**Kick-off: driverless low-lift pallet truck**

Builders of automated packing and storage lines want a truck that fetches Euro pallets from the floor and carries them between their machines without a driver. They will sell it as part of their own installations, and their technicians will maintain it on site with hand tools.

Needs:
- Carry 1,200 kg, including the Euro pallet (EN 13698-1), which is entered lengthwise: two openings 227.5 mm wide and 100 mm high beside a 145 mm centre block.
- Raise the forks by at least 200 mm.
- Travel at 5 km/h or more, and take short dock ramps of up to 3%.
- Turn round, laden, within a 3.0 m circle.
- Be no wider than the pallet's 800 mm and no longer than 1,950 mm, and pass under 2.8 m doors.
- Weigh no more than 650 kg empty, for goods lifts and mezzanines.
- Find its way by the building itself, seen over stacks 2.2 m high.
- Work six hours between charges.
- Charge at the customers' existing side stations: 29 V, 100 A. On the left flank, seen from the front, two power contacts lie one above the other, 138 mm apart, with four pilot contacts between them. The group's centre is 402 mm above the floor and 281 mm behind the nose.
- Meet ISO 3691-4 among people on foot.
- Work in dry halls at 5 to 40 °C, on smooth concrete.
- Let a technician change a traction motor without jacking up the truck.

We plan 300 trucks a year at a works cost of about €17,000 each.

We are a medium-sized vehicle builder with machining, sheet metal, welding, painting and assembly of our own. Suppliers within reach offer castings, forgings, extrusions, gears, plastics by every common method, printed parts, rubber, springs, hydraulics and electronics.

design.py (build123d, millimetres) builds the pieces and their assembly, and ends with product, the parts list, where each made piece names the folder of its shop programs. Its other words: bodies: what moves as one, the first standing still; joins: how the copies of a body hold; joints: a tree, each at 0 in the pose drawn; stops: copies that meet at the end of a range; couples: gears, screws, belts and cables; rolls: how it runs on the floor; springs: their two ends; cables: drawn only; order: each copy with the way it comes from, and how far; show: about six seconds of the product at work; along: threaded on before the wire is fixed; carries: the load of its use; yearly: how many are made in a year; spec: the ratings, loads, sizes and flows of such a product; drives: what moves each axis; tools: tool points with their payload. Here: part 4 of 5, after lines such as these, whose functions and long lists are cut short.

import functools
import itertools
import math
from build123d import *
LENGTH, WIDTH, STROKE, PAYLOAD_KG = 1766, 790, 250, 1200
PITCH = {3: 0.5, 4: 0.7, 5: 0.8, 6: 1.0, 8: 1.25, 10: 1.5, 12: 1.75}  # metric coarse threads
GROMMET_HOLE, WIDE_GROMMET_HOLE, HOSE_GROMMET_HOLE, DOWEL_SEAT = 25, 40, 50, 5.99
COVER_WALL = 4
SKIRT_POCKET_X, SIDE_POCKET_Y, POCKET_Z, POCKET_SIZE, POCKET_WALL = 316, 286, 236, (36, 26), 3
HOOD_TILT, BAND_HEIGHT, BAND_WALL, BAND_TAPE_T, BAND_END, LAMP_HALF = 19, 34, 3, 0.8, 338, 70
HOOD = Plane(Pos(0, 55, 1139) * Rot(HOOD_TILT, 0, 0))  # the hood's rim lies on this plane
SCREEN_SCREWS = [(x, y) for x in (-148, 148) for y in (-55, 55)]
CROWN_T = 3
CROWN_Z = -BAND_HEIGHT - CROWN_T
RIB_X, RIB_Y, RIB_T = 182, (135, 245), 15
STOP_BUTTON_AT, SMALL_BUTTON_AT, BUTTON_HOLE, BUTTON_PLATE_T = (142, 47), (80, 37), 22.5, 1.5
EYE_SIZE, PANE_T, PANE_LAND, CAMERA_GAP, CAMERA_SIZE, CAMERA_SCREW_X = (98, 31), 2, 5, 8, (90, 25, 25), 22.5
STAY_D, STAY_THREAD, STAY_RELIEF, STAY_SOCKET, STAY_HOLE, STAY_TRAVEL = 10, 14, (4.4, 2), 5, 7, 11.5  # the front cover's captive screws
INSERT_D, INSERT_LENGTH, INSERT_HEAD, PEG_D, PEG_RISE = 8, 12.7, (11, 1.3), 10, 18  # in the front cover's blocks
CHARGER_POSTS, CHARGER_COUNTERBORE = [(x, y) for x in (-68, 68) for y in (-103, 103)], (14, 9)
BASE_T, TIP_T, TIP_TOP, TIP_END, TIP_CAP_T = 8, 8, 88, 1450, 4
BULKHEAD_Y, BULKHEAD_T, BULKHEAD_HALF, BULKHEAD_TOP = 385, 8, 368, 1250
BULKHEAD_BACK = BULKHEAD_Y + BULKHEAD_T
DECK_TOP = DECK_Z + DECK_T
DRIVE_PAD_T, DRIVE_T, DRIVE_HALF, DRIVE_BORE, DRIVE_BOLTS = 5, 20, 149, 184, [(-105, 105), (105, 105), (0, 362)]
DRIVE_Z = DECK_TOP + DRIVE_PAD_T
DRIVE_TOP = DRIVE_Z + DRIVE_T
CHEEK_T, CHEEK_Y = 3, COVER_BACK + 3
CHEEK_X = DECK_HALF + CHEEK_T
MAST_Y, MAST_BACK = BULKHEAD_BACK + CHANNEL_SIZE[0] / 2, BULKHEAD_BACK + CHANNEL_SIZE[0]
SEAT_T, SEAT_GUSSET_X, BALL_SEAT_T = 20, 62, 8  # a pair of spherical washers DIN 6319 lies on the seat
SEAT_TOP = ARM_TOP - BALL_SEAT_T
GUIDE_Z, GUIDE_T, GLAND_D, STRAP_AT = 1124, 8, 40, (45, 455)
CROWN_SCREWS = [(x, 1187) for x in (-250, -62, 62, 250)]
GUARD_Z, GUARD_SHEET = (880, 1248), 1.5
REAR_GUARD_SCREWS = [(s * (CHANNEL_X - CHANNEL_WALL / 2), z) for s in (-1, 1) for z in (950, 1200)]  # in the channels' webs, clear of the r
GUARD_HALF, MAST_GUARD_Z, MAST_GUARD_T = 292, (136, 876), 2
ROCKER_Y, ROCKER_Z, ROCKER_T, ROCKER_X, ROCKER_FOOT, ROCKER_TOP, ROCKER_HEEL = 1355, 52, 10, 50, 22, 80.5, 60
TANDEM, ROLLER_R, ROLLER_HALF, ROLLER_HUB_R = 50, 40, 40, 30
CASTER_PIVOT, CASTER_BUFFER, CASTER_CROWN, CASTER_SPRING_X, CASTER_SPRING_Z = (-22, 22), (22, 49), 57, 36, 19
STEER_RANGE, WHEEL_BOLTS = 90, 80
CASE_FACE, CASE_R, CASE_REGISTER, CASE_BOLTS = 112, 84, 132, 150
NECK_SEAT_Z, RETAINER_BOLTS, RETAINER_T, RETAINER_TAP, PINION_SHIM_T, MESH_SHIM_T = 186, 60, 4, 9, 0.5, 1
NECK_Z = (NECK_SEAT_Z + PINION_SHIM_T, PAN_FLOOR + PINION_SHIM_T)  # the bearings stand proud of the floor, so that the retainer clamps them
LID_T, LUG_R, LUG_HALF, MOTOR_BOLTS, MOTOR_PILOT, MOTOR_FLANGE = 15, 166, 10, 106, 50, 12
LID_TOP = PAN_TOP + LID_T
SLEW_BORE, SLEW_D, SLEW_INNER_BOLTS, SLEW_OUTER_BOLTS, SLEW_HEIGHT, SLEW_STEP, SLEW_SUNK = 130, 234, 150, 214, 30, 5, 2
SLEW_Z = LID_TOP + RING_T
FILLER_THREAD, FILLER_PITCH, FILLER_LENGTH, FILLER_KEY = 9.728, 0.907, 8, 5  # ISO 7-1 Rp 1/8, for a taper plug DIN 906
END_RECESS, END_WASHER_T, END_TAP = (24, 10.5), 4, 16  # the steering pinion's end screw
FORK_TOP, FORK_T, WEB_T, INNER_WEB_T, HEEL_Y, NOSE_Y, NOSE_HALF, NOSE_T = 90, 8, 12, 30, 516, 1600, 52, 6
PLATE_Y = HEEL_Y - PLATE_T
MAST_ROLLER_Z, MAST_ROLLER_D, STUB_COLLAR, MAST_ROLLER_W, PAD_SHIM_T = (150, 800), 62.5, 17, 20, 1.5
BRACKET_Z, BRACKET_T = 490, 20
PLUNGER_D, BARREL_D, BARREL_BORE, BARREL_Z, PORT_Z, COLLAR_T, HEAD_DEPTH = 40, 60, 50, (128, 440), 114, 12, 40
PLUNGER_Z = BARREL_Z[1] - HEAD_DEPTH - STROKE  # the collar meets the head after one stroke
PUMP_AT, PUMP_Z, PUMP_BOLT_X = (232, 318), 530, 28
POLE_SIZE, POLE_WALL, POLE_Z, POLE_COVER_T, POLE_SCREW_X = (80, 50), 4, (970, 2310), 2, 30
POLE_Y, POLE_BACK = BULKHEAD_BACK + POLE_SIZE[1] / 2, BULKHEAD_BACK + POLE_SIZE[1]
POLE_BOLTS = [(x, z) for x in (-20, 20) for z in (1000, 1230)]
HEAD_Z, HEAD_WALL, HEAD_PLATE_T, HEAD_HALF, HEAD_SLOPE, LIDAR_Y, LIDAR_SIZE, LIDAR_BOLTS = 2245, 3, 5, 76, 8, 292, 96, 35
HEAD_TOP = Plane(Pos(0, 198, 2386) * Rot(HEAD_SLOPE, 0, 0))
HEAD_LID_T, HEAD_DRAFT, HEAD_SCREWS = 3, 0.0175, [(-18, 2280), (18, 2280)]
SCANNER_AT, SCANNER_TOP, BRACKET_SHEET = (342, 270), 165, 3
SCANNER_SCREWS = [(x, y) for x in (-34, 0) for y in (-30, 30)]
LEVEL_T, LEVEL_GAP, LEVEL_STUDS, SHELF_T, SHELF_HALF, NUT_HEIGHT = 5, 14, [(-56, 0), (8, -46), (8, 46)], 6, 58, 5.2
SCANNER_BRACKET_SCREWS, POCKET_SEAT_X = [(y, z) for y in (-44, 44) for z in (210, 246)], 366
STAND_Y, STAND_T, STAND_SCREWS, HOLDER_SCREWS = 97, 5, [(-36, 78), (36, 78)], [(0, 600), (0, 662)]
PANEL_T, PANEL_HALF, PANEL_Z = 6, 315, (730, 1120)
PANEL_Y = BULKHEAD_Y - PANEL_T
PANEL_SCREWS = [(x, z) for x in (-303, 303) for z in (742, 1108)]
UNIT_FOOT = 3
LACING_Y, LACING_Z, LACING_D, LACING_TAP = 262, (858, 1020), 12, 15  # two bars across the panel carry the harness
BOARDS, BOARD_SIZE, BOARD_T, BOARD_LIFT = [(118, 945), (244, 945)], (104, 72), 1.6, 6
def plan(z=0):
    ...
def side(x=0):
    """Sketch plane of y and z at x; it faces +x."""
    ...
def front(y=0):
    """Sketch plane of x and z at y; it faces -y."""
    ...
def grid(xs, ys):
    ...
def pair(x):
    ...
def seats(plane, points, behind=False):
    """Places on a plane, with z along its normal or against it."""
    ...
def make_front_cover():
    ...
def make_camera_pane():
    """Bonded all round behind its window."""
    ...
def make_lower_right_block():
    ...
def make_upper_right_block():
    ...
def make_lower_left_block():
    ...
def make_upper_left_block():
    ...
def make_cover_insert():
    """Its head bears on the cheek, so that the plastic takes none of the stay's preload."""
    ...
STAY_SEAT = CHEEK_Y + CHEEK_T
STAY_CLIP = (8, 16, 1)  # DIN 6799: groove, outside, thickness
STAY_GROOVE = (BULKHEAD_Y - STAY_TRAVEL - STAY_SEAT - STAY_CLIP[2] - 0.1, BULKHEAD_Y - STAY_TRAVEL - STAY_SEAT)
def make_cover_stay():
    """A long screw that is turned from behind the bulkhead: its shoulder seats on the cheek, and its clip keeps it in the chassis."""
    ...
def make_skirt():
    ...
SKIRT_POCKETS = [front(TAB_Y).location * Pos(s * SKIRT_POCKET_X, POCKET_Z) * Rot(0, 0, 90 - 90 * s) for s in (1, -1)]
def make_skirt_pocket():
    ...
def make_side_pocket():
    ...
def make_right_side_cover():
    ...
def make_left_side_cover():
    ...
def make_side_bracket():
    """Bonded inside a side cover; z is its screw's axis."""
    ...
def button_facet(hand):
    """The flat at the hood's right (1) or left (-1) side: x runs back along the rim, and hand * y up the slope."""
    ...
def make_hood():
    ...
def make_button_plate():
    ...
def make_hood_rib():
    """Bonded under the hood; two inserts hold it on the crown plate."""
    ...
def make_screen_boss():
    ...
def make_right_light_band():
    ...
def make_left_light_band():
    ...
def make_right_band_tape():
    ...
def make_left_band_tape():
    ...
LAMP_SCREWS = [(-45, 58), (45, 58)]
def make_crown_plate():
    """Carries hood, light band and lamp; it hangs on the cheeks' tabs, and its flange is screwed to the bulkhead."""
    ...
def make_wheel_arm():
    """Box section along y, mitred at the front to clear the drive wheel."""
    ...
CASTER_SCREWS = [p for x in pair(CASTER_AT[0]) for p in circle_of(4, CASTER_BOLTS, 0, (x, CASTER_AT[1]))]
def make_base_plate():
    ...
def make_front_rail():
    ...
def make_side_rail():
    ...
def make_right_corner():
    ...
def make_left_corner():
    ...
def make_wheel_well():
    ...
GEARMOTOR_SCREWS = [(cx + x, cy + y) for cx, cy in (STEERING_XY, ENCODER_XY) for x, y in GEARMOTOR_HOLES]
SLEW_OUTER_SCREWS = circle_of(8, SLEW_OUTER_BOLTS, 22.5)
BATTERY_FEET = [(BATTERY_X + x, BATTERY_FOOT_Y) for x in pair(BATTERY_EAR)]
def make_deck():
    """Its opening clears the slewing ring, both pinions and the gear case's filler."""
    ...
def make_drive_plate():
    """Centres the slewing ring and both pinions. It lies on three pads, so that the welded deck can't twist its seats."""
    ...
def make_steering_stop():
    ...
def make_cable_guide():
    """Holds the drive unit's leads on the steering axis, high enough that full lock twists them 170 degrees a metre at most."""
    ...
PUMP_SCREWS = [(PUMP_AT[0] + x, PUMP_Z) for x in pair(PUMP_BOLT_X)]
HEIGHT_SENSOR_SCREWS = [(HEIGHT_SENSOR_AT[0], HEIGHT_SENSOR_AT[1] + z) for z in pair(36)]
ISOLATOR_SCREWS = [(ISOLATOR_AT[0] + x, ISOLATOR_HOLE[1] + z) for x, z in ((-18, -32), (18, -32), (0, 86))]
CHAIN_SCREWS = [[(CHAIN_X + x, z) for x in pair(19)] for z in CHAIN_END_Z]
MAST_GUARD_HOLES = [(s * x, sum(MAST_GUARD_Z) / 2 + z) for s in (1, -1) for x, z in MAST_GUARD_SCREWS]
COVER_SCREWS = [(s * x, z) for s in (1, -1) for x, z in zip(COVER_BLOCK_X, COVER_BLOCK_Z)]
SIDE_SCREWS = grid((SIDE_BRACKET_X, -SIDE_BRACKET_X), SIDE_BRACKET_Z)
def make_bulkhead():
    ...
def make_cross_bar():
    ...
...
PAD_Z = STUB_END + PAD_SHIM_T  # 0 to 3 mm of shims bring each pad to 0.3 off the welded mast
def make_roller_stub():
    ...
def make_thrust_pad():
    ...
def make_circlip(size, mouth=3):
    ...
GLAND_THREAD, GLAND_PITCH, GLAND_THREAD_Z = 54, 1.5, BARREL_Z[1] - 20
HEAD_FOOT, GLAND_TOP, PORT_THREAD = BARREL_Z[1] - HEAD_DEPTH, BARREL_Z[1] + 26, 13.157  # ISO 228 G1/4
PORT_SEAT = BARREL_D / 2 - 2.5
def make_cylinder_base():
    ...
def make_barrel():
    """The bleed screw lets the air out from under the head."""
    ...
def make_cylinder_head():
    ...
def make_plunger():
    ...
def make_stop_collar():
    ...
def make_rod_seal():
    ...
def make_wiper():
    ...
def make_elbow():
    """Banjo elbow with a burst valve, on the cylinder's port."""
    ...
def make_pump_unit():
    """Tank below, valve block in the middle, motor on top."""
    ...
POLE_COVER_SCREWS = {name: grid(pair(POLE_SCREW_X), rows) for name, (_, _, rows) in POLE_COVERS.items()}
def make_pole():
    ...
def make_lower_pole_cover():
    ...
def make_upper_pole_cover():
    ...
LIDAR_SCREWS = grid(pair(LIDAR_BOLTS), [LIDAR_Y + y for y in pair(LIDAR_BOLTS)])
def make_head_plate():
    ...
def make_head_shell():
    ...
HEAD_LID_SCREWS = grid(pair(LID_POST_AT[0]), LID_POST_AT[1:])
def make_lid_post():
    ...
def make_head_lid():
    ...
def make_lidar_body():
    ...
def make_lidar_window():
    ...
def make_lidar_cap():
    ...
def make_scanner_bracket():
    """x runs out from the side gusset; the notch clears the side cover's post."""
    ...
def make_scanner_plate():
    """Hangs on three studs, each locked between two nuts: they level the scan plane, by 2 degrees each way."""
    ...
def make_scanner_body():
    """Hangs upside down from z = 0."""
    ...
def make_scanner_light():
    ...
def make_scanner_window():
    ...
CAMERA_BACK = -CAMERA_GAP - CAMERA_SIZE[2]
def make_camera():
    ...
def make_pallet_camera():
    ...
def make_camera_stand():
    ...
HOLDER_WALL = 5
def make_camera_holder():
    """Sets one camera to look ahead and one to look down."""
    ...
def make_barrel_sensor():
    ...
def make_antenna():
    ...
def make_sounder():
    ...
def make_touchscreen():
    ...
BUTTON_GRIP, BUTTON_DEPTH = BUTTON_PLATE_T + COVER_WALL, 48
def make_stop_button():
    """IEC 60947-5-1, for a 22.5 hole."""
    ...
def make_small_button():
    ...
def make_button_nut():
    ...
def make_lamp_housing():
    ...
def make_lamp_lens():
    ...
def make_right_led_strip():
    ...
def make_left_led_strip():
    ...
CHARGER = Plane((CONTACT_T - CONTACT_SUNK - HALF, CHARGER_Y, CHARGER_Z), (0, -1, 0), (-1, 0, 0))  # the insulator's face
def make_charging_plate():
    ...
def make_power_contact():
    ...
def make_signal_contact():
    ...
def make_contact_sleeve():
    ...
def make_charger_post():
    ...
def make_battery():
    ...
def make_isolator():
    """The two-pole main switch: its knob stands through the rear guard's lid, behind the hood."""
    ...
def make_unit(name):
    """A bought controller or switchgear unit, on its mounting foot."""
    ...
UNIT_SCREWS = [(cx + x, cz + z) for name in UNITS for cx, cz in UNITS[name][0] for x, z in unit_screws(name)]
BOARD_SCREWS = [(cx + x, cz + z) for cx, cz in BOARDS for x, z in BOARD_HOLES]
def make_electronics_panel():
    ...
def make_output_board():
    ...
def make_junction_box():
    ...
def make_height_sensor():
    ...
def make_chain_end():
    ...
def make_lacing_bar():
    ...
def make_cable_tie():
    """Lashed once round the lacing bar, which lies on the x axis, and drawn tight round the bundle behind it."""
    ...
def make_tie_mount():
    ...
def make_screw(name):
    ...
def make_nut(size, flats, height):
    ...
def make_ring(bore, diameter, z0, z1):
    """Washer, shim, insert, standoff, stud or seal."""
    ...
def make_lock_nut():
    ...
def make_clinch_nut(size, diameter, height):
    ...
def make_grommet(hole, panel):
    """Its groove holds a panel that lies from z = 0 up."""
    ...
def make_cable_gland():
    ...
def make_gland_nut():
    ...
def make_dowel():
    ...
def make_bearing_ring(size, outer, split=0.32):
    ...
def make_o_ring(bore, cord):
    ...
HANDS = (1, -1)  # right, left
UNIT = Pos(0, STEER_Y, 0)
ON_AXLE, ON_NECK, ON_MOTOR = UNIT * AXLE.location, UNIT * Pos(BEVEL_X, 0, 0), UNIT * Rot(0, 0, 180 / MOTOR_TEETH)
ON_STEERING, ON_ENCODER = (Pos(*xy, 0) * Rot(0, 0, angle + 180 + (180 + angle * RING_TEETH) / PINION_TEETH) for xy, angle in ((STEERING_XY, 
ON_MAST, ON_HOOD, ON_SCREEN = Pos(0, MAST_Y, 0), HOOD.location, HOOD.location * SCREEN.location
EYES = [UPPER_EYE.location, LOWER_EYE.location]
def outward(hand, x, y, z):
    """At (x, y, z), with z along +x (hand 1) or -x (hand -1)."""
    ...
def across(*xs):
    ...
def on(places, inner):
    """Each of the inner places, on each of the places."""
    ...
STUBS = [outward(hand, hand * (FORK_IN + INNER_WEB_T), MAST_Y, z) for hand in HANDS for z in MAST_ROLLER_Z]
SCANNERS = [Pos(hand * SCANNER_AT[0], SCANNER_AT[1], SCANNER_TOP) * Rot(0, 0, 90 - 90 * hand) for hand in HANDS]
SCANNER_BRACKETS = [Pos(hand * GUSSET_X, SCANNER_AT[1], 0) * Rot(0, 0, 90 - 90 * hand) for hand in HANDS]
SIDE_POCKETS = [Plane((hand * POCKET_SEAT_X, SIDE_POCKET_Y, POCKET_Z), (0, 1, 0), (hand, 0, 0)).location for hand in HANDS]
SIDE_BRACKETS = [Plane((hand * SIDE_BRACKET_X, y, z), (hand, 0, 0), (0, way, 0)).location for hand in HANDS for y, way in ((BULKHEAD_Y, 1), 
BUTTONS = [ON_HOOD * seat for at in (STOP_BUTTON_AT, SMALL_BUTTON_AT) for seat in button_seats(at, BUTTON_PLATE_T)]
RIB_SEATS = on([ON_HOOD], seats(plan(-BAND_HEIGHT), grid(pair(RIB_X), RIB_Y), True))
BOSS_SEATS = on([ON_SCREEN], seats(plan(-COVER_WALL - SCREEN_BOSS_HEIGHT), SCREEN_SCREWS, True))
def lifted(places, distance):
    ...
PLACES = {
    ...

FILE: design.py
    "Charger post": seats(side(-CHEEK_X), CHARGER_SCREWS, True),
    "Charger washer": seats(CHARGER.offset(-CHARGER_COUNTERBORE[1]), CHARGER_POSTS),
    # hood and covers
    **dict.fromkeys(["Hood", "Crown plate", "Right light band", "Left light band", "Right band tape", "Left band tape", "Right LED strip", "Left LED strip"], [ON_HOOD]),
    "Hood rib": on([ON_HOOD], across(*pair(RIB_X))),
    "Touchscreen": [ON_SCREEN],
    "Screen boss": on([ON_SCREEN], seats(plan(-COVER_WALL), SCREEN_SCREWS)),
    "Screen insert": BOSS_SEATS,
    "Button plate": [ON_HOOD * button_facet(1).location, ON_HOOD * button_facet(-1).location * Pos(0, 0, BUTTON_PLATE_T) * Rot(180, 0, 0)],
    "Stop button": BUTTONS[:2],
    "Start button": BUTTONS[2:3],
    "Reset button": BUTTONS[3:],
    "Button nut": lifted(BUTTONS, -BUTTON_GRIP),
    "Skirt pocket": SKIRT_POCKETS,
    "Side pocket": SIDE_POCKETS,
    "Pocket washer": lifted(SKIRT_POCKETS + SIDE_POCKETS, POCKET_WALL),
    "Side bracket": SIDE_BRACKETS,
    "Cover stay": seats(front(STAY_SEAT), COVER_SCREWS, True),
    "Stay clip": seats(front(STAY_SEAT + STAY_GROOVE[0]), COVER_SCREWS, True),
    "Cover insert": seats(front(CHEEK_Y), COVER_SCREWS, True),
    "Clinch nut": on(SIDE_BRACKETS, seats(plan(-BRACKET_SHEET), [(0, 0)], True)) + seats(front(BULKHEAD_Y - CROWN_T), CROWN_SCREWS),
    "Lamp nut": seats(HOOD.offset(CROWN_Z), LAMP_SCREWS, True),
    "Insert": RIB_SEATS + seats(front(STAND_Y), HOLDER_SCREWS, True),
}
# Screws of the wheels, the drive unit, the steering and the cylinder go in with medium thread lock, which also seals those that reach oil.
SCREWS = {
    "Caster screw": ("ISO4762 M6x16", seats(plan(CASTER_FOOT), CASTER_SCREWS, True)),
    "Pin set screw": ("ISO4026 M4x20", on(PLACES["Tip cheek"], seats(plan(ROCKER_Z - DIMPLE_FLOOR - 20), [(0, ROCKER_Y)], True))),
    "Axle set screw": ("ISO4026 M5x6", on(PLACES["Rocker"], seats(plan(ROLLER_R - 16), grid([0], pair(TANDEM)), True))),
    "Tow point bolt": ("ISO4017 M10x20", lifted(PLACES["Tow point washer"], 2)),
    "Earthing strap screw": ("ISO4762 M6x12", seats(plan(SEAT_TOP - SEAT_T), [STRAP_AT], True)),
    "Shaft screw, thread lock": ("ISO4017 M10x20", lifted(PLACES["Shaft washer"], 4)),
    "Wheel bolt": ("ISO4762 M10x25", on([ON_AXLE], seats(plan(WEB_X[0]), WHEEL_SCREWS, True))),
    "Gear cover screw": ("ISO4762 M6x20", on([ON_AXLE], seats(plan(CASE_FACE + 8), CASE_SCREWS))),
    "Oil plug": ("ISO4762 M10x12", lifted(PLACES["Sealing ring"], 1)),
    "Retainer screw, thread lock": ("ISO7380 M4x12", on([ON_NECK], seats(plan(NECK_Z[1] + RETAINER_T), RETAINER_SCREWS))),
    "Spur screw, thread lock": ("ISO4017 M8x16", lifted(PLACES["Spur washer"], 4)),
    "Motor set screw": ("ISO4026 M4x6", [ON_MOTOR * outward(-1, -13, 0, MOTOR_SET_Z)]),
    "Pinion set screw": ("ISO4026 M5x8", [ON_ENCODER * outward(-1, -12, 0, PINION_SET_Z)]),
    "End screw, thread lock": ("ISO4762 M6x16", lifted(PLACES["End washer"], END_WASHER_T)),
    "Motor screw": ("ISO4762 M6x25", on([UNIT], seats(plan(LID_TOP + MOTOR_FLANGE), MOTOR_SCREWS))),
    "Lid screw": ("ISO4762 M8x20", on([UNIT], seats(plan(LID_TOP - LID_SUNK), PAN_SCREWS))),
    "Inner ring bolt": ("ISO4762 M10x60", on([UNIT], seats(plan(SLEW_Z + SLEW_HEIGHT), SLEW_INNER_SCREWS))),
    "Outer ring bolt": ("ISO4762 M10x40", on([UNIT], seats(plan(DRIVE_TOP), SLEW_OUTER_SCREWS))),
    "Drive plate bolt": ("ISO4762 M12x40", seats(plan(DRIVE_TOP), DRIVE_BOLTS)),
    "Gearmotor screw": ("ISO4762 M6x20", seats(plan(DRIVE_TOP + GEARMOTOR_FLANGE), GEARMOTOR_SCREWS)),
    "Cylinder screw": ("ISO4762 M12x50", lifted(PLACES["Ball seat"][1::2], BALL_SEAT_T)),
    "Bleed screw": ("ISO4762 M5x6", lifted(PLACES["Bleed ring"], 1)),
    "Collar screw, thread lock": ("ISO4762 M10x20", seats(plan(PLUNGER_Z - 6), [(0, MAST_Y)], True)),
    "Pump screw": ("ISO4762 M10x20", seats(front(BULKHEAD_BACK), PUMP_SCREWS, True)),
    "Pole bolt": ("ISO4762 M8x12", seats(front(BULKHEAD_BACK + POLE_WALL), POLE_BOLTS, True)),
    "Pole cover screw": ("ISO7380 M4x8", seats(front(BULKHEAD_BACK - POLE_COVER_T), sum(POLE_COVER_SCREWS.values(), []))),
    "Head screw": ("ISO7380 M4x8", seats(front(POLE_BACK + HEAD_WALL), HEAD_SCREWS, True)),
    "Head lid screw": ("ISO7380 M4x10", seats(HEAD_TOP.offset(HEAD_LID_T), HEAD_LID_SCREWS)),
    "Navigation scanner screw": ("ISO4762 M5x12", seats(plan(POLE_Z[1]), LIDAR_SCREWS, True)),
    "Scanner screw": ("ISO4762 M5x12", on(SCANNERS, seats(plan(LEVEL_T), SCANNER_SCREWS))),
    "Scanner bracket screw": ("ISO4762 M6x16", on(SCANNER_BRACKETS, seats(side(SHELF_T), SCANNER_BRACKET_SCREWS))),
    "Camera screw": ("ISO4762 M3x10", on(EYES, seats(plan(CAMERA_BACK - HOLDER_WALL), grid(pair(CAMERA_SCREW_X), [0]), True))),
    "Holder screw": ("ISO4762 M6x16", seats(front(STAND_Y + STAND_T), HOLDER_SCREWS, True)),
    "Stand screw": ("ISO4762 M6x12", seats(plan(DRIVE_TOP + STAND_T), STAND_SCREWS)),
    "Carriage sensor screw": ("ISO7380 M4x8", seats(front(PLATE_Y - UNIT_FOOT), JUNCTION_SCREWS + PALLET_CAMERA_SCREWS)),
    "Height sensor screw": ("ISO7380 M4x8", seats(front(BULKHEAD_BACK + UNIT_FOOT), HEIGHT_SENSOR_SCREWS, True)),
    "Isolator screw": ("ISO4762 M4x10", seats(front(BULKHEAD_BACK + UNIT_FOOT), ISOLATOR_SCREWS, True)),
    "Chain screw": ("ISO4762 M4x10", seats(front(BULKHEAD_BACK + UNIT_FOOT), CHAIN_SCREWS[0], True) + seats(front(PLATE_Y - UNIT_FOOT), CHAIN_SCREWS[1])),
    "Lacing bar screw": ("ISO7380 M6x16", [outward(hand, hand * CHEEK_X, LACING_Y, z) for hand in HANDS for z in LACING_Z]),
    "Battery screw": ("ISO4762 M6x12", seats(plan(DECK_TOP + UNIT_FOOT), BATTERY_FEET)),
    "Panel screw": ("ISO4762 M6x12", seats(front(PANEL_Y), PANEL_SCREWS)),
    "Unit screw, nylon locking patch": ("ISO7380 M4x8", seats(front(PANEL_Y - UNIT_FOOT), UNIT_SCREWS)),
    "Board screw": ("ISO4762 M3x6", seats(front(PANEL_Y - BOARD_LIFT - BOARD_T), BOARD_SCREWS)),
    "Contact screw": ("ISO4762 M5x30", lifted(PLACES["Contact spring washer"], 1.2)),
    "Charger screw": ("ISO4762 M6x30", lifted(PLACES["Charger washer"], 1.6)),
    "Screen screw": ("ISO7380 M4x8", lifted(BOSS_SEATS, UNIT_FOOT)),
    "Lamp screw": ("ISO7380 M4x10", seats(HOOD.offset(UNIT_FOOT - BAND_HEIGHT), LAMP_SCREWS)),
    "Rib screw": ("ISO4762 M6x12", lifted(RIB_SEATS, CROWN_T)),
    "Crown screw": ("ISO4762 M6x16", seats(front(BULKHEAD_BACK), CROWN_SCREWS, True)),
    "Pocket screw": ("ISO7380 M6x12", lifted(PLACES["Pocket washer"], 1.6)),
    "Side cover back screw": ("ISO7380 M6x16", seats(front(BULKHEAD_BACK), SIDE_SCREWS, True)),
    "Side cover front screw": ("ISO7380 M6x12", seats(front(CHEEK_Y), SIDE_SCREWS)),
    "Mast guard screw": ("ISO7380 M6x8", seats(front(BULKHEAD_BACK + MAST_GUARD_T), MAST_GUARD_HOLES, True)),
    "Rear guard screw": ("ISO7380 M4x10", seats(front(MAST_BACK + GUARD_SHEET), REAR_GUARD_SCREWS, True)),
}
PLACES.update({name: places for name, (_, places) in SCREWS.items()})
# bore, outside, width
LOAD_BEARING, NECK_BEARING, WHEEL_BEARING, COVER_BEARING, MAST_ROLLER = (20, 42, 12), (20, 47, 14), (35, 62, 18), (25, 47, 15), (25, MAST_ROLLER_D, MAST_ROLLER_W)


def placed(name, piece):
    return [place * piece for place in PLACES[name]]


def screws(name):
    return placed(name, make_screw(SCREWS[name][0]))


if __name__ == "__main__":
    assembly = Compound(children=[
        make_base_plate(),  # Base plate-1
        make_front_rail(),  # Front rail-1
        make_right_corner(),  # Right corner-1
        make_left_corner(),  # Left corner-1
        make_wheel_well(),  # Wheel well-1
        make_deck(),  # Deck-1
        make_drive_plate(),  # Drive plate-1
        make_bulkhead(),  # Bulkhead-1
        make_cable_guide(),  # Cable guide-1
        make_cylinder_seat(),  # Cylinder seat-1
        make_right_channel(),  # Right channel-1
        make_left_channel(),  # Left channel-1
        make_right_cheek(),  # Right cheek-1
        make_left_cheek(),  # Left cheek-1
        make_rear_guard(),  # Rear guard-1
        make_carriage_plate(),  # Carriage plate-1
        make_lift_bracket(),  # Lift bracket-1
        make_pole(),  # Pole-1
        make_head_plate(),  # Head plate-1
        make_lower_pole_cover(),  # Lower pole cover-1
        make_upper_pole_cover(),  # Upper pole cover-1
        make_head_shell(),  # Head shell-1
        make_front_cover(),  # Front cover-1
        make_skirt(),  # Skirt-1
        make_right_side_cover(),  # Right side cover-1
        make_left_side_cover(),  # Left side cover-1
        make_lower_right_block(),  # Lower right block-1
        make_upper_right_block(),  # Upper right block-1
        make_lower_left_block(),  # Lower left block-1
        make_upper_left_block(),  # Upper left block-1
        make_camera_stand(),  # Camera stand-1
        make_camera_holder(),  # Camera holder-1
        make_electronics_panel(),  # Electronics panel-1
        make_battery(),  # Battery-1
        make_isolator(),  # Isolator-1
        make_lamp_housing(),  # Spot lamp-1
        make_lamp_lens(),  # Spot lens-1
        *placed("Wheel arm", make_wheel_arm()),  # Wheel arm
        *placed("Side rail", make_side_rail()),  # Side rail
        *placed("Cross bar", make_cross_bar()),  # Cross bar
        *placed("Seat gusset", make_seat_gusset()),  # Seat gusset
        *placed("Side gusset", make_side_gusset()),  # Side gusset
        *placed("Cover post", make_cover_post()),  # Cover post
        *placed("Drive pad", make_ring(13, 35, 0, DRIVE_PAD_T)),  # Drive pad
        *placed("Skirt tab", make_skirt_tab()),  # Skirt tab
        *placed("Tip cheek", make_tip_cheek()),  # Tip cheek
        *placed("Tip cap", make_tip_cap()),  # Tip cap
        *placed("Rest pad", make_rest_pad()),  # Rest pad
        *placed("Mast foot", make_mast_foot()),  # Mast foot
        *placed("Mast guard", make_mast_guard()),  # Mast guard
        *placed("Steering stop", make_steering_stop()),  # Steering stop
        *placed("Tow point washer", make_ring(10.5, 20, 0, 2)),  # Tow point washer
        *placed("Tow point nut", make_lock_nut()),  # Tow point nut
        *placed("Grommet", make_grommet(GROMMET_HOLE, BULKHEAD_T)),  # Grommet
        *placed("Wide grommet", make_grommet(WIDE_GROMMET_HOLE, BULKHEAD_T)),  # Wide grommet
        *placed("Hose grommet", make_grommet(HOSE_GROMMET_HOLE, BULKHEAD_T)),  # Hose grommet
        *placed("Pole grommet", make_grommet(GROMMET_HOLE, POLE_WALL)),  # Pole grommet
        *placed("Cable gland", make_cable_gland()),  # Cable gland
        *placed("Gland nut", make_gland_nut()),  # Gland nut
        *placed("Cheek grommet", make_grommet(GROMMET_HOLE, CHEEK_T)),  # Cheek grommet
        *placed("Charger grommet", make_grommet(WIDE_GROMMET_HOLE, CHEEK_T)),  # Charger grommet
        *placed("Lacing bar", make_lacing_bar()),  # Lacing bar
        *placed("Cable tie", make_cable_tie()),  # Cable tie
        *placed("Tie mount", make_tie_mount()),  # Tie mount
        *placed("Chain end", make_chain_end()),  # Chain end
        *placed("Battery pin", make_dowel()),  # Battery pin
        *placed("Rocker", make_rocker()),  # Rocker
        *placed("Rocker bush", make_rocker_bush()),  # Rocker bush
        *placed("Rocker pin", make_rocker_pin()),  # Rocker pin
        *placed("Roller hub", make_roller_hub()),  # Roller hub
        *placed("Roller tread", make_roller_tread()),  # Roller tread
        *placed("Load axle", make_load_axle()),  # Load axle
        *placed("Inner spacer", make_inner_spacer()),  # Inner spacer
        *placed("Outer spacer", make_outer_spacer()),  # Outer spacer
        *placed("Load bearing inner", make_bearing_ring(LOAD_BEARING, False)),  # Load bearing inner
        *placed("Load bearing outer", make_bearing_ring(LOAD_BEARING, True)),  # Load bearing outer
        *placed("Caster plate", make_caster_plate()),  # Caster plate
        *placed("Caster fork", make_caster_fork()),  # Caster fork
        *placed("Caster arm", make_caster_arm()),  # Caster arm
        *placed("Caster spring", make_caster_spring()),  # Caster spring
        *placed("Caster shim", make_caster_shim()),  # Caster shim
        *placed("Caster wheel", make_caster_wheel()),  # Caster wheel
        *placed("Gear case", make_gear_case()),  # Gear case
        *placed("Case lid", make_case_lid()),  # Case lid
        *placed("Ring gear", make_ring_gear()),  # Ring gear
        *placed("Slewing inner ring", make_slewing_inner()),  # Slewing inner ring
        *placed("Slewing outer ring", make_slewing_outer()),  # Slewing outer ring
        *placed("Traction stator", make_traction_stator()),  # Traction stator
        *placed("Traction brake", make_traction_brake()),  # Traction brake
        *placed("Traction encoder", make_traction_encoder()),  # Traction encoder
        *placed("Wheel hub", make_wheel_hub()),  # Wheel hub
        *placed("Tyre band", make_tyre_band()),  # Tyre band
        *placed("Wheel tyre", make_wheel_tyre()),  # Wheel tyre
        *placed("Wheel shaft", make_wheel_shaft()),  # Wheel shaft
        *placed("Crown spacer", make_crown_spacer()),  # Crown spacer
        *placed("Crown wheel", make_crown_wheel()),  # Crown wheel
        *placed("Gear cover", make_gear_cover()),  # Gear cover
        *placed("Bevel pinion", make_bevel_pinion()),  # Bevel pinion
        *placed("Neck spacer", make_neck_spacer()),  # Neck spacer
        *placed("Neck sleeve", make_neck_sleeve()),  # Neck sleeve
        *placed("Spur wheel", make_spur_wheel()),  # Spur wheel
        *placed("Traction rotor", make_traction_rotor()),  # Traction rotor
        *placed("Motor pinion", make_motor_pinion()),  # Motor pinion
        *placed("Wheel bearing inner", make_bearing_ring(WHEEL_BEARING, False, 0.5)),  # Wheel bearing inner
        *placed("Wheel bearing outer", make_bearing_ring(WHEEL_BEARING, True, 0.5)),  # Wheel bearing outer
        *placed("Cover bearing inner", make_bearing_ring(COVER_BEARING, False, 0.5)),  # Cover bearing inner
        *placed("Cover bearing outer", make_bearing_ring(COVER_BEARING, True, 0.5)),  # Cover bearing outer
        *placed("Neck bearing inner", make_bearing_ring(NECK_BEARING, False, 0.35)),  # Neck bearing inner
        *placed("Neck bearing outer", make_bearing_ring(NECK_BEARING, True, 0.35)),  # Neck bearing outer
        *placed("Shaft seal", make_ring(41.8, SEAL_BORE + 0.2, 0, 7)),  # Shaft seal
        *placed("Crown shim", make_ring(25.1, 35, 0, OUTER_BEARING_X - CROWN_X[1])),  # Crown shim
        *placed("Mesh shim", make_ring(35.1, 45, 0, MESH_SHIM_T)),  # Mesh shim
        *placed("Pinion shim", make_ring(37, NECK_BORE - 0.1, 0, PINION_SHIM_T)),  # Pinion shim
        *placed("Shaft washer", make_ring(10.5, 28, 0, 4)),  # Shaft washer
        *placed("Sealing ring", make_ring(10.2, 14, 0, 1)),  # Sealing ring
        *placed("Filler plug", make_filler_plug()),  # Filler plug
        *placed("Cover O-ring", make_o_ring(129, 2)),  # Cover O-ring
        *placed("Retainer", make_retainer()),  # Retainer
        *placed("Spur washer", make_ring(8.4, 23, 0, 4)),  # Spur washer
        *placed("Crown key", make_key(CROWN_KEY)),  # Crown key
        *placed("Motor key", make_key(MOTOR_KEY)),  # Motor key
        *placed("Motor circlip", make_circlip(MOTOR_CLIP)),  # Motor circlip
        *placed("End washer", make_end_washer()),  # End washer
        *placed("Encoder key", make_key(ENCODER_KEY)),  # Encoder key
        *placed("Steering key", make_key(STEERING_KEY)),  # Steering key
        *placed("Lid dowel", make_dowel()),  # Lid dowel
        *placed("Steering gearmotor", make_steering_gearmotor()),  # Steering gearmotor
        *placed("Steering encoder", make_steering_encoder()),  # Steering encoder
        *placed("Steering output", make_steering_output()),  # Steering output
        *placed("Steering pinion", make_steering_pinion()),  # Steering pinion
        *placed("Encoder shaft", make_encoder_shaft()),  # Encoder shaft
        *placed("Encoder pinion", make_encoder_pinion()),  # Encoder pinion
        *placed("Inner web", make_inner_web()),  # Inner web
        *placed("Outer web", make_outer_web()),  # Outer web
        *placed("Fork top", make_fork_top()),  # Fork top
        *placed("Fork side", make_fork_side()),  # Fork side
        *placed("Fork nose", make_fork_nose()),  # Fork nose
        *placed("Fork conduit", make_fork_conduit()),  # Fork conduit
        *placed("Web grommet", make_grommet(GROMMET_HOLE, INNER_WEB_T)),  # Web grommet
        *placed("Carriage rib", make_carriage_rib()),  # Carriage rib
        *placed("Carriage lip", make_carriage_lip()),  # Carriage lip
        *placed("Sensor plate", make_sensor_plate()),  # Sensor plate
        *placed("Roller stub", make_roller_stub()),  # Roller stub
        *placed("Thrust pad", make_thrust_pad()),  # Thrust pad
        *placed("Pad shim", make_ring(12.2, 18, STUB_END, PAD_Z)),  # Pad shim
        *placed("Circlip", make_circlip(ROLLER_CLIP)),  # Circlip
        *placed("Mast roller inner", make_bearing_ring(MAST_ROLLER, False)),  # Mast roller inner
        *placed("Mast roller outer", make_bearing_ring(MAST_ROLLER, True)),  # Mast roller outer
        *placed("Cylinder base", make_cylinder_base()),  # Cylinder base
        *placed("Cylinder barrel", make_barrel()),  # Cylinder barrel
        *placed("Cylinder head", make_cylinder_head()),  # Cylinder head
        *placed("Plunger", make_plunger()),  # Plunger
        *placed("Stop collar", make_stop_collar()),  # Stop collar
        *placed("Rod seal", make_rod_seal()),  # Rod seal
        *placed("Wiper", make_wiper()),  # Wiper
        *placed("Elbow", make_elbow()),  # Elbow
        *placed("Head O-ring", make_o_ring(47, 2)),  # Head O-ring
        *placed("Bleed ring", make_ring(5.2, 9, 0, 1)),  # Bleed ring
        *placed("Ball seat", make_ring(13, 24, 0, BALL_SEAT_T)),  # Ball seat
        *placed("Pump unit", make_pump_unit()),  # Pump unit
        *placed("Safety scanner", make_scanner_body()),  # Safety scanner
        *placed("Scanner window", make_scanner_window()),  # Scanner window
        *placed("Scanner light", make_scanner_light()),  # Scanner light
        *placed("Scanner bracket", make_scanner_bracket()),  # Scanner bracket
        *placed("Scanner plate", make_scanner_plate()),  # Scanner plate
        *placed("Levelling stud", make_ring(0, 6, 0, 35)),  # Levelling stud
        *placed("Levelling nut", make_nut(6, 10, NUT_HEIGHT)),  # Levelling nut
        *placed("Navigation scanner", make_lidar_body()),  # Navigation scanner
        *placed("Navigation window", make_lidar_window()),  # Navigation window
        *placed("Navigation cap", make_lidar_cap()),  # Navigation cap
        *placed("Head lid", make_head_lid()),  # Head lid
        *placed("Lid post", make_lid_post()),  # Lid post
        *placed("Obstacle camera", make_camera()),  # Obstacle camera
        *placed("Camera pane", make_camera_pane()),  # Camera pane
        *placed("Pallet camera", make_pallet_camera()),  # Pallet camera
        *placed("Junction box", make_junction_box()),  # Junction box
        *placed("Height sensor", make_height_sensor()),  # Height sensor
        *placed("Fork sensor", make_barrel_sensor()),  # Fork sensor
        *placed("Antenna", make_antenna()),  # Antenna
        *placed("Sounder", make_sounder()),  # Sounder
        *placed("Sensor nut", make_nut(12, 18, 6)),  # Sensor nut
        *placed("Main fuse", make_unit("Main fuse")),  # Main fuse
        *placed("Contactor", make_unit("Contactor")),  # Contactor
        *placed("Traction inverter", make_unit("Traction inverter")),  # Traction inverter
        *placed("Steering controller", make_unit("Steering controller")),  # Steering controller
        *placed("Converter", make_unit("Converter")),  # Converter
        *placed("Motion controller", make_unit("Motion controller")),  # Motion controller
        *placed("Safety controller", make_unit("Safety controller")),  # Safety controller
        *placed("Computer", make_unit("Computer")),  # Computer
        *placed("Router", make_unit("Router")),  # Router
        *placed("Output board", make_output_board()),  # Output board
        *placed("Standoff", make_ring(3, 4.2, 0, PANEL_T + BOARD_LIFT)),  # Standoff
        *placed("Charging plate", make_charging_plate()),  # Charging plate
        *placed("Power contact", make_power_contact()),  # Power contact
        *placed("Signal contact", make_signal_contact()),  # Signal contact
        *placed("Contact sleeve", make_contact_sleeve()),  # Contact sleeve
        *placed("Contact spring washer", make_ring(5.3, 11, 0, 1.2)),  # Contact spring washer
        *placed("Charger post", make_charger_post()),  # Charger post
        *placed("Charger washer", make_ring(6.4, 12, 0, 1.6)),  # Charger washer
        *placed("Hood", make_hood()),  # Hood
        *placed("Crown plate", make_crown_plate()),  # Crown plate
        *placed("Right light band", make_right_light_band()),  # Right light band
        *placed("Left light band", make_left_light_band()),  # Left light band

        *placed("Right band tape", make_right_band_tape()),  # Right band tape
        *placed("Left band tape", make_left_band_tape()),  # Left band tape
        *placed("Right LED strip", make_right_led_strip()),  # Right LED strip
        *placed("Left LED strip", make_left_led_strip()),  # Left LED strip
        *placed("Hood rib", make_hood_rib()),  # Hood rib
        *placed("Touchscreen", make_touchscreen()),  # Touchscreen
        *placed("Screen boss", make_screen_boss()),  # Screen boss
        *placed("Screen insert", make_ring(4, 5, -6, 0)),  # Screen insert
        *placed("Button plate", make_button_plate()),  # Button plate
        *placed("Stop button", make_stop_button()),  # Stop button
        *placed("Start button", make_small_button()),  # Start button
        *placed("Reset button", make_small_button()),  # Reset button
        *placed("Button nut", make_button_nut()),  # Button nut
        *placed("Skirt pocket", make_skirt_pocket()),  # Skirt pocket
        *placed("Side pocket", make_side_pocket()),  # Side pocket
        *placed("Pocket washer", make_ring(6.4, 18, 0, 1.6)),  # Pocket washer
        *placed("Side bracket", make_side_bracket()),  # Side bracket
        *placed("Cover stay", make_cover_stay()),  # Cover stay
        *placed("Stay clip", make_circlip(STAY_CLIP, 7)),  # Stay clip
        *placed("Cover insert", make_cover_insert()),  # Cover insert
        *placed("Clinch nut", make_clinch_nut(6, 11, 4)),  # Clinch nut
        *placed("Lamp nut", make_clinch_nut(4, 7.9, 2)),  # Lamp nut
        *placed("Insert", make_ring(6, 7, -10, 0)),  # Insert
        *screws("Caster screw"),  # Caster screw
        *screws("Pin set screw"),  # Pin set screw
        *screws("Axle set screw"),  # Axle set screw
        *screws("Tow point bolt"),  # Tow point bolt
        *screws("Earthing strap screw"),  # Earthing strap screw
        *screws("Shaft screw, thread lock"),  # Shaft screw, thread lock
        *screws("Wheel bolt"),  # Wheel bolt
        *screws("Gear cover screw"),  # Gear cover screw
        *screws("Oil plug"),  # Oil plug
        *screws("Retainer screw, thread lock"),  # Retainer screw, thread lock
        *screws("Spur screw, thread lock"),  # Spur screw, thread lock
        *screws("Motor set screw"),  # Motor set screw
        *screws("Pinion set screw"),  # Pinion set screw
        *screws("End screw, thread lock"),  # End screw, thread lock
        *screws("Motor screw"),  # Motor screw
        *screws("Lid screw"),  # Lid screw
        *screws("Inner ring bolt"),  # Inner ring bolt
        *screws("Outer ring bolt"),  # Outer ring bolt
        *screws("Drive plate bolt"),  # Drive plate bolt
        *screws("Gearmotor screw"),  # Gearmotor screw
        *screws("Cylinder screw"),  # Cylinder screw
        *screws("Bleed screw"),  # Bleed screw
        *screws("Collar screw, thread lock"),  # Collar screw, thread lock
        *screws("Pump screw"),  # Pump screw
        *screws("Pole bolt"),  # Pole bolt
        *screws("Pole cover screw"),  # Pole cover screw
        *screws("Head screw"),  # Head screw
        *screws("Head lid screw"),  # Head lid screw
        *screws("Navigation scanner screw"),  # Navigation scanner screw
        *screws("Scanner screw"),  # Scanner screw
        *screws("Scanner bracket screw"),  # Scanner bracket screw
        *screws("Camera screw"),  # Camera screw
        *screws("Holder screw"),  # Holder screw
        *screws("Stand screw"),  # Stand screw
        *screws("Carriage sensor screw"),  # Carriage sensor screw
        *screws("Height sensor screw"),  # Height sensor screw
        *screws("Isolator screw"),  # Isolator screw
        *screws("Chain screw"),  # Chain screw
        *screws("Lacing bar screw"),  # Lacing bar screw
        *screws("Battery screw"),  # Battery screw
        *screws("Panel screw"),  # Panel screw
        *screws("Unit screw, nylon locking patch"),  # Unit screw, nylon locking patch
        *screws("Board screw"),  # Board screw
        *screws("Contact screw"),  # Contact screw
        *screws("Charger screw"),  # Charger screw
        *screws("Screen screw"),  # Screen screw
        *screws("Lamp screw"),  # Lamp screw
        *screws("Rib screw"),  # Rib screw
        *screws("Crown screw"),  # Crown screw
        *screws("Pocket screw"),  # Pocket screw
        *screws("Side cover back screw"),  # Side cover back screw
        *screws("Side cover front screw"),  # Side cover front screw
        *screws("Mast guard screw"),  # Mast guard screw
        *screws("Rear guard screw"),  # Rear guard screw
    ])


# ---------------------------------------------------------------- the product
def c(name, *numbers):
    """Names of a piece's copies: all of them, or those numbered."""
    return [f"{name}-{k}" for k in numbers or range(1, len(PLACES[name]) + 1)]


def every(*names):
    return [copy for name in names for copy in c(name)]


def made(material, finish, *names, **more):
    return {name: {"folder": name.lower().replace(" ", "_"), "material": material, "finish": finish, **more} for name in names}


def bought(what, finish, material, parts, **more):
    """parts: grams of each of the unit's pieces."""
    return {name: {"bought": what, "finish": finish, "material": material, "grams": grams, **more} for name, grams in parts.items()}


def thread(male, d, pitch, plane, point, length):
    return {"male": male, "d": d, "pitch": pitch, "from": list(plane.from_local_coords((*point, 0))), "to": list(plane.from_local_coords((*point, length)))}


def taps(size, plane, points, depth):
    return [thread(False, size, PITCH[size], plane, p, depth) for p in points]


def stem(d, pitch, length):
    return [thread(True, d, pitch, plan(), (0, 0), -length)]


GREY, DARK, BLACK, YELLOW = "#85878a paint", "#55585b plastic", "#17181a plastic", "#f7b500 plastic"
S355 = "structural steel S355"
CHASSIS = ["Base plate", "Wheel arm", "Front rail", "Side rail", "Right corner", "Left corner", "Wheel well", "Deck", "Bulkhead", "Cross bar", "Cylinder seat", "Seat gusset", "Side gusset",
           "Skirt tab", "Right channel", "Left channel", "Right cheek", "Left cheek", "Tip cheek", "Tip cap", "Rest pad", "Steering stop", "Cable guide", "Mast foot", "Cover post", "Charger post"]
CARRIAGE = ["Inner web", "Outer web", "Fork top", "Fork side", "Fork nose", "Carriage plate", "Lift bracket", "Carriage rib", "Roller stub", "Fork conduit", "Carriage lip", "Sensor plate"]
MILD = ["Front rail", "Side rail", "Right corner", "Left corner", "Wheel well", "Right cheek", "Left cheek", "Tip cap", "Fork nose", "Fork conduit"]  # formed cold
COVER_BLOCKS = ["Lower right block", "Upper right block", "Lower left block", "Upper left block"]
MOTOR = "permanent-magnet traction motor 24 V 1.3 kW 2900 rpm with 16 N m spring brake and safety encoder"
GEARMOTOR = "brushless servo motor 24 V 300 W 3000 rpm with planetary gear 40:1"
SLEWING_RING = "four-point ball slewing bearing 130 x 234 x 35, sealed"
SCANNER, LIDAR = "safety laser scanner 275 deg, 24 V 4 W", "navigation laser scanner 360 deg, 24 V 10 W"
TYRE = "press-on tyre 230 x 75 for a rim of 190, cast polyurethane 93 Shore A on a steel band, 900 kg"
CASTER = "low sprung swivel castor 50 x 41, 250 kg, 570 N preload, 95 N/mm, 8 mm travel"
PIECES = {
    **made(S355, GREY, *CHASSIS, *CARRIAGE, "Pole", "Head plate", "Lid post"),
    **made("mild steel S235", GREY, *MILD, "Rear guard", "Lower pole cover", "Upper pole cover", "Mast guard"),
    **made("mild steel S235", "zinc steel", "Scanner bracket", "Scanner plate", "Camera stand", "Crown plate", "Side bracket"),
    **made("galvanised steel DX51D", "zinc steel", "Caster shim"),
    **made(S355, "zinc steel", "Rocker", "Case lid", "Retainer", "Drive plate", "End washer"),
    **made(S355, "steel", "Roller hub", "Stop collar"),
    **made(S355, "black paint", "Cylinder base"),
    **made(S355, "black paint", "Cylinder barrel", threads=[thread(False, GLAND_THREAD, GLAND_PITCH, plan(BARREL_Z[1]), (0, 0), -20)]),
    **made("cast iron", "steel", "Cylinder head", threads=[thread(True, GLAND_THREAD, GLAND_PITCH, plan(GLAND_THREAD_Z), (0, 0), 16)]),
    **made("cast iron", "steel", "Wheel hub"),
    **made("cast iron", "#2f3336 paint", "Gear case", "Gear cover"),
    **made("hardened shaft steel", "chrome", "Plunger"),
    **made("alloy steel 42CrMo4", "steel", "Wheel shaft", "Ring gear", "Load axle", "Rocker pin"),
    **made("case-hardening steel 16MnCr5", "steel", "Spur wheel", "Motor pinion", "Steering pinion"),
    **made("free-cutting steel 11SMnPb30", "zinc steel", "Inner spacer", "Outer spacer", "Lacing bar"),
    **made("free-cutting steel 11SMnPb30", "zinc steel", "Cover stay", threads=[thread(True, 6, PITCH[6], plan(-STAY_RELIEF[1]), (0, 0), STAY_RELIEF[1] - STAY_THREAD)]),
    **made("free-cutting steel 11SMnPb30", "steel", "Neck spacer", "Neck sleeve", "Crown spacer"),
    **made("steel C45", "steel", "Encoder pinion"),
    **made("TPU", "#8a5a2b rubber", "Roller tread"),  # polyurethane of 93 Shore A
    **made("acetal (POM)", "white plastic", "Thrust pad"),
    **made("acetal (POM)", "#1c1c2a plastic", "Charging plate"),
    **made("copper", "copper", "Power contact", "Signal contact", "Contact sleeve"),
    **made("aluminium 5052-H32", "aluminium", "Electronics panel"),
    **made("aluminium 5052-H32", "#55585b paint", "Head lid"),
    **made("aluminium 5052-H32", "#2b2d30 paint", "Button plate"),
    **made("ABS", YELLOW, "Front cover"),
    **made("ABS", "#85878a plastic", "Skirt", "Right side cover", "Left side cover", "Hood"),
    **made("ABS", BLACK, "Skirt pocket", "Side pocket", "Hood rib", "Screen boss", *COVER_BLOCKS),
    **made("acrylic", "#a8ecf7 plastic", "Right light band", "Left light band"),
    **made("acrylic", "clear", "Camera pane"),
    **made("ABS", DARK, "Head shell"),
    **made("PA12", DARK, "Camera holder"),
    **made("FR4", "green", "Output board"),
    **{name: {"bought": standard} for name, (standard, _) in SCREWS.items()},
    **{name: {"bought": standard} for name, standard in {
        "Load bearing inner": "BEARING 6004", "Load bearing outer": "BEARING 6004", "Tow point washer": "ISO7089 M10", "Tow point nut": "ISO7040 M10", "Lid dowel": "ISO2338 6x20", "Cover O-ring": "ORING 129x2",
        "Head O-ring": "ORING 47x2", "Sensor nut": "ISO4035 M12x1", "Standoff": "STANDOFF M3x12", "Screen insert": "INSERT M4x6", "Insert": "INSERT M6x10",
        "Clinch nut": "CLINCH M6", "Lamp nut": "CLINCH M4", "Battery pin": "ISO2338 6x20", "Stay clip": "DIN6799 8", "Levelling stud": "STUD M6x35", "Levelling nut": "ISO4032 M6", "Charger washer": "ISO7089 M6"}.items()},
    **bought("angular contact ball bearing 7204, matched for light preload", "steel", "steel", {"Neck bearing inner": 40, "Neck bearing outer": 70}),
    **bought("tapered roller bearing 32007", "steel", "steel", {"Wheel bearing inner": 130, "Wheel bearing outer": 95}),
    **bought("tapered roller bearing 32005", "steel", "steel", {"Cover bearing inner": 65, "Cover bearing outer": 45}),
    **bought("mast roller bearing 25 x 62.5 x 20, sealed", "steel", "steel", {"Mast roller inner": 90, "Mast roller outer": 275}),
    **bought(SLEWING_RING, "steel", "steel", {"Slewing inner ring": 2800}),
    **bought(SLEWING_RING, "steel", "steel", {"Slewing outer ring": 3700}, threads=taps(10, plan(SLEW_Z + SLEW_STEP), SLEW_OUTER_SCREWS, SLEW_HEIGHT)),
    **bought("spiral bevel wheel, module 3, 41 teeth, hardened, lapped with its pinion", "steel", "steel", {"Crown wheel": 1830}),
    **bought("spiral bevel pinion, module 3, 7 teeth, spline 6 x 16 x 20, hardened, lapped with its wheel", "steel", "steel", {"Bevel pinion": 270}, threads=taps(8, plan(SPUR_Z[1] - 1), [(0, 0)], -16)),
    **bought(MOTOR, "aluminium", "aluminium", {"Traction stator": 7000}),
    **bought(MOTOR, "steel", "steel", {"Traction rotor": 4000, "Traction brake": 1400}),
    **bought(MOTOR, BLACK, "aluminium", {"Traction encoder": 250}),
    **bought(GEARMOTOR, "black paint", "aluminium", {"Steering gearmotor": 4300}),
    **bought(GEARMOTOR, "steel", "steel", {"Steering output": 200}, threads=taps(6, plan(STEERING_END), [(0, 0)], END_TAP)),
    **bought("absolute multiturn safety encoder 58 mm, CANopen, 24 V", "aluminium", "aluminium", {"Steering encoder": 420, "Encoder shaft": 50}),
    **bought("hydraulic power unit 24 V 1.5 kW, 6.5 l/min, 1.2 l tank, check, relief (130 bar) and lowering valves, pressure-compensated lowering flow regulator 7.5 l/min, pressure sensor", "#3a3d40 paint", "steel", {"Pump unit": 13000},
             threads=taps(10, front(BULKHEAD_Y - PUMP_AT[1]), grid(pair(PUMP_BOLT_X), [PUMP_Z]), 20)),
    **bought("hydraulic banjo elbow G1/4 with burst valve", "zinc steel", "steel", {"Elbow": 80}, threads=[thread(True, PORT_THREAD, 1.337, side(PORT_SEAT), (0, PORT_Z), -10)]),
    **bought("rod seal 40 x 48 x 6.3", "blue rubber", "rubber NBR", {"Rod seal": 4}),
    **bought("wiper seal 40 x 48 x 5 in a steel case", "black rubber", "rubber NBR", {"Wiper": 3}),
    **bought("radial shaft seal 42 x 55 x 7", "black rubber", "rubber NBR", {"Shaft seal": 14}),
    **bought("shim washer DIN 988 25 x 35 x 2", "steel", "steel", {"Crown shim": 7}),
    **bought("shim washer DIN 988 35 x 45 x 1", "steel", "steel", {"Mesh shim": 5}),
    **bought("shim washer DIN 988 37 x 47 x 0.5", "steel", "steel", {"Pinion shim": 2.6}),
    **bought("shim washers DIN 988 12 x 18, pack of 1.5", "steel", "steel", {"Pad shim": 1.6}),
    **bought("spherical washer and conical seat DIN 6319 C and D for M12, as a pair", "blackened steel", "steel", {"Ball seat": 19}),
    **bought("sealing ring DIN 7603 A 5 x 9 x 1", "copper", "copper", {"Bleed ring": 0.4}),
    **bought("heavy washer DIN 6340 8.4", "blackened steel", "steel", {"Spur washer": 11}),
    **bought("heavy washer DIN 6340 10.5", "blackened steel", "steel", {"Shaft washer": 16}),
    **bought("heavy washer DIN 6340 13", "blackened steel", "steel", {"Drive pad": 32}),
    **bought("sealing ring DIN 7603 A 10 x 14 x 1", "copper", "copper", {"Sealing ring": 0.6}),
    **bought("flush filler plug DIN 906 R1/8, taper thread, with sintered breather", "brass", "brass", {"Filler plug": 4}, threads=stem(FILLER_THREAD, FILLER_PITCH, FILLER_LENGTH)),
    **bought("open grommet, hole 25, panel 8", "black rubber", "rubber EPDM", {"Grommet": 5}),
    **bought("open grommet, hole 40, panel 8", "black rubber", "rubber EPDM", {"Wide grommet": 8}),
    **bought("open grommet, hole 50, panel 8", "black rubber", "rubber EPDM", {"Hose grommet": 10}),
    **bought("open grommet, hole 25, panel 4", "black rubber", "rubber EPDM", {"Pole grommet": 4}),
    **bought("open grommet, hole 25, panel 30", "black rubber", "rubber EPDM", {"Web grommet": 10}),
    **bought("open grommet, hole 25, panel 3", "black rubber", "rubber EPDM", {"Cheek grommet": 4}),
    **bought("open grommet, hole 40, panel 3", "black rubber", "rubber EPDM", {"Charger grommet": 6}),
    **bought("cable gland M40 x 1.5 with an insert for six leads", BLACK, "PA6", {"Cable gland": 45}, threads=stem(GLAND_D, 1.5, 15)),
    **bought("gland lock nut M40 x 1.5", BLACK, "PA6", {"Gland nut": 6}, threads=[thread(False, GLAND_D, 1.5, plan(), (0, 0), 6)]),
    **bought("cable tie 4.8 x 200", BLACK, "PA6", {"Cable tie": 1.2}, flexible=True),
    **bought("self-adhesive tie mount 19 x 19 with its tie", BLACK, "PA6", {"Tie mount": 1.2}),
    **bought("end bracket with strain relief for energy chain 10 x 20, R 48", BLACK, "PA6-GF30", {"Chain end": 14}),
    **bought("conical spring washer DIN 6796 5, drawn flat", "blackened steel", "spring steel", {"Contact spring washer": 1}),
    **bought("wide washer ISO 7093 6", "blackened steel", "steel", {"Pocket washer": 3}),
    **bought("headed heat-set insert M6 x 12.7, knurled", "brass", "brass", {"Cover insert": 3}, threads=taps(6, plan(), [(0, 0)], -INSERT_LENGTH)),
    **bought("parallel key DIN 6885 A 10 x 8 x 50", "steel", "steel", {"Crown key": 30}),
    **bought("parallel key DIN 6885 A 6 x 6 x 25", "steel", "steel", {"Steering key": 7}),
    **bought("parallel key DIN 6885 A 3 x 3 x 20", "steel", "steel", {"Encoder key": 1.4}),
    **bought("parallel key DIN 6885 A 5 x 5 x 16", "steel", "steel", {"Motor key": 3}),
    **bought("circlip DIN 471 25 x 1.2", "blackened steel", "spring steel", {"Circlip": 2}, flexible=True),
    **bought("circlip DIN 471 14 x 1", "blackened steel", "spring steel", {"Motor circlip": 0.7}, flexible=True),
    **bought("flanged plain bush 16 x 18 x 11.5", "bronze", "phosphor bronze", {"Rocker bush": 8}),
    **bought(TYRE, "steel", "steel", {"Tyre band": 1450}),
    **bought(TYRE, "#8a5a2b rubber", "TPU", {"Wheel tyre": 950}),
    **bought(CASTER, "zinc steel", "steel", {"Caster plate": 460, "Caster fork": 320, "Caster arm": 170}),
    **bought(CASTER, "#2a6fc0 paint", "spring steel", {"Caster spring": 35}),
    **bought(CASTER, "black rubber", "TPU", {"Caster wheel": 200}),
    **bought(SCANNER, BLACK, "aluminium", {"Safety scanner": 520}, threads=taps(5, plan(), SCANNER_SCREWS, -9)),
    **bought(SCANNER, "#101024 plastic", "PC", {"Scanner window": 150}),
    **bought(SCANNER, "#20e080 plastic", "PC", {"Scanner light": 0.5}),
    **bought(LIDAR, DARK, "aluminium", {"Navigation scanner": 700}, threads=taps(5, plan(), grid(pair(LIDAR_BOLTS), pair(LIDAR_BOLTS)), 10)),
    **bought(LIDAR, "#c8242b plastic", "PC", {"Navigation window": 90}),
    **bought(LIDAR, BLACK, "PC", {"Navigation cap": 30}),
    **bought("3D obstacle camera, USB 3, 5 V 3 W", BLACK, "aluminium", {"Obstacle camera": 75}, threads=taps(3, plan(CAMERA_BACK), grid(pair(CAMERA_SCREW_X), [0]), 6)),
    **bought("3D pallet camera, Ethernet, 24 V 5 W", BLACK, "aluminium", {"Pallet camera": 160}),
    **bought("photoelectric sensor M12, 24 V", BLACK, "brass", {"Fork sensor": 25}, threads=stem(12, 1, 36)),
    **bought("WLAN antenna 2.4 and 5 GHz, M12 stem", "white plastic", "ASA", {"Antenna": 60}, threads=stem(12, 1, 16)),
    **bought("warning sounder 24 V 1 W, M12 stem", BLACK, "ABS", {"Sounder": 40}, threads=stem(12, 1, 18)),
    **bought("draw-wire height encoder 500 mm, CANopen, 24 V, wire end M4", BLACK, "PA6-GF30", {"Height sensor": 180}),
    **bought("M12 junction box, 6 ports", "#e0c020 plastic", "PA6-GF30", {"Junction box": 120}),
    **bought("touchscreen 10.1 inch, 24 V 12 W", "#39424a plastic", "glass", {"Touchscreen": 1300}),
    **bought("emergency stop button 22 mm, twist release, two channels, 24 V 3 A", "#d8202a plastic", "PA6", {"Stop button": 30}, threads=stem(22, 1.5, 20)),
    **bought("lit push button 22 mm, yellow", "#e6d020 plastic", "PA6", {"Start button": 15}, threads=stem(22, 1.5, 20)),
    **bought("lit push button 22 mm, blue", "#2a6fc0 plastic", "PA6", {"Reset button": 15}, threads=stem(22, 1.5, 20)),
    **bought("ring nut M22 x 1.5", BLACK, "PA6", {"Button nut": 4}, threads=[thread(False, 22, 1.5, plan(), (0, 0), -8)]),
    **bought("blue floor spot lamp, LED 24 V 8 W", BLACK, "aluminium", {"Spot lamp": 380}),
    **bought("blue floor spot lamp, LED 24 V 8 W", "#1c3f9e plastic", "PC", {"Spot lens": 12}),
    **bought("side-bending RGB LED strip 6 x 14, 24 V 5 W, right", "white plastic", "silicone", {"Right LED strip": 45}),
    **bought("side-bending RGB LED strip 6 x 14, 24 V 5 W, left", "white plastic", "silicone", {"Left LED strip": 45}),
    **bought("double-sided acrylic foam tape 3 x 0.8, right", "#85878a rubber", "foam", {"Right band tape": 1}),
    **bought("double-sided acrylic foam tape 3 x 0.8, left", "#85878a rubber", "foam", {"Left band tape": 1}),
    **bought("lithium iron phosphate battery 25.6 V 100 Ah with protection, management, thermistors and an output for the charge contactor", "#2b4c7e paint", "steel", {"Battery": 28000}),
    **bought("two-pole battery isolator switch 48 V 2 x 250 A with lockable knob", "#c0281e plastic", "PA6-GF30", {"Isolator": 380}),
    **bought("fuse block with main fuse 160 A and branch fuses 40 A and 15 A", BLACK, "PA6-GF30", {"Main fuse": 240}),
    **bought("DC contactor 200 A, coil 24 V 8 W", BLACK, "PA6-GF30", {"Contactor": 430}),
    **bought("traction inverter 24 V 200 A with safe torque off and precharge from its key input", "aluminium", "aluminium", {"Traction inverter": 1500}),
    **bought("steering servo controller 24 V 40 A with safe torque off", "aluminium", "aluminium", {"Steering controller": 600}),
    **bought("DC/DC converter 24 V 300 W with fused outputs", "aluminium", "aluminium", {"Converter": 550}),
    **bought("motion controller, CAN, 24 V 5 W", "#55585b plastic", "aluminium", {"Motion controller": 450}),
    **bought("safety controller PL d, 24 V 8 W, outputs of 2 A", "#e0c020 plastic", "PC", {"Safety controller": 700}),
    **bought("navigation computer 24 V 45 W, passively cooled", "#2f3336 paint", "aluminium", {"Computer": 1800}),
    **bought("Ethernet switch with WLAN radio, 24 V 8 W", "#2b4c7e paint", "aluminium", {"Router": 550}),
}

BODIES = {
    "frame": [],
    "drive unit": [*every("Gear case", "Case lid", "Ring gear", "Slewing inner ring", "Traction stator", "Traction brake", "Traction encoder", "Gear cover", "Wheel bearing outer", "Cover bearing outer",
                          "Neck bearing outer", "Neck sleeve", "Pinion shim", "Shaft seal", "Cover O-ring", "Retainer", "Lid dowel", "Gear cover screw", "Oil plug", "Sealing ring", "Filler plug",
                          "Retainer screw, thread lock", "Motor screw", "Lid screw", "Inner ring bolt")],
    "drive wheel": every("Wheel hub", "Tyre band", "Wheel tyre", "Wheel shaft", "Crown wheel", "Wheel bearing inner", "Cover bearing inner", "Crown spacer", "Mesh shim", "Crown shim", "Crown key", "Wheel bolt",
                         "Shaft washer", "Shaft screw, thread lock"),
    "bevel shaft": every("Bevel pinion", "Neck spacer", "Spur wheel", "Neck bearing inner", "Spur washer", "Spur screw, thread lock"),
    "rotor": every("Traction rotor", "Motor pinion", "Motor key", "Motor set screw", "Motor circlip"),
    "steering shaft": every("Steering output", "Steering pinion", "Steering key", "End washer", "End screw, thread lock"),
    "encoder shaft": every("Encoder shaft", "Encoder pinion", "Encoder key", "Pinion set screw"),
    "carriage": [*every(*CARRIAGE, "Thrust pad", "Pad shim", "Circlip", "Mast roller inner", "Plunger", "Stop collar", "Collar screw, thread lock", "Pallet camera", "Junction box", "Fork sensor", "Carriage sensor screw", "Web grommet"),
                 *c("Sensor nut", 1, 2, 3), *c("Ball seat", 3, 4), "Cylinder screw-2", "Chain end-2", *c("Chain screw", 3, 4)],
}


def hinge(name, on_body, moves, place, **more):
    """A hinge about a place's z axis."""
    plane = Plane(place)
    return {"name": name, "type": "hinge", "on": on_body, "moves": moves, "at": list(plane.origin), "axis": [round(v, 6) for v in plane.z_dir], **more}


JOINTS = [
    hinge("steering", "frame", "drive unit", UNIT * Pos(0, 0, SLEW_Z + SLEW_HEIGHT / 2), range=[-STEER_RANGE, STEER_RANGE]),
    hinge("traction", "drive unit", "drive wheel", ON_AXLE),
    hinge("bevel shaft", "drive unit", "bevel shaft", ON_NECK * Pos(0, 0, NECK_SEAT_Z)),
    hinge("traction rotor", "drive unit", "rotor", UNIT * Pos(0, 0, LID_TOP)),
    hinge("steering shaft", "frame", "steering shaft", ON_STEERING * Pos(0, 0, DRIVE_Z)),
    hinge("encoder shaft", "frame", "encoder shaft", ON_ENCODER * Pos(0, 0, DRIVE_Z)),
    {"name": "lift", "type": "slide", "on": "frame", "moves": "carriage", "at": [0, MAST_Y, BRACKET_Z], "axis": [0, 0, 1], "range": [0, STROKE]},
]
ROCKER_SWING = round(math.degrees((TIP_TOP - TIP_CAP_T - ROCKER_TOP) / ROCKER_HEEL), 1)
BUFFER_ARM = Vector(CASTER_BUFFER) - Vector(CASTER_PIVOT)
CASTER_SWING = round(math.degrees(math.asin((CASTER_CROWN - CASTER_PIVOT[1]) / BUFFER_ARM.length) - math.atan2(BUFFER_ARM.Y, BUFFER_ARM.X)), 1)
WHEELS, SPRINGS = [["traction", "Wheel tyre-1"]], []
STOPS = [{"joint": "lift", "at": 0, "between": ["Fork top-1", "Rest pad-1"]}, {"joint": "lift", "at": STROKE, "between": ["Stop collar-1", "Cylinder head-1"]}]
for k, place in enumerate(STUBS, 1):
    BODIES[f"mast roller {k}"] = c("Mast roller outer", k)
    JOINTS.append(hinge(f"mast roller {k}", "carriage", f"mast roller {k}", place * Pos(0, 0, STUB_COLLAR + MAST_ROLLER_W / 2)))
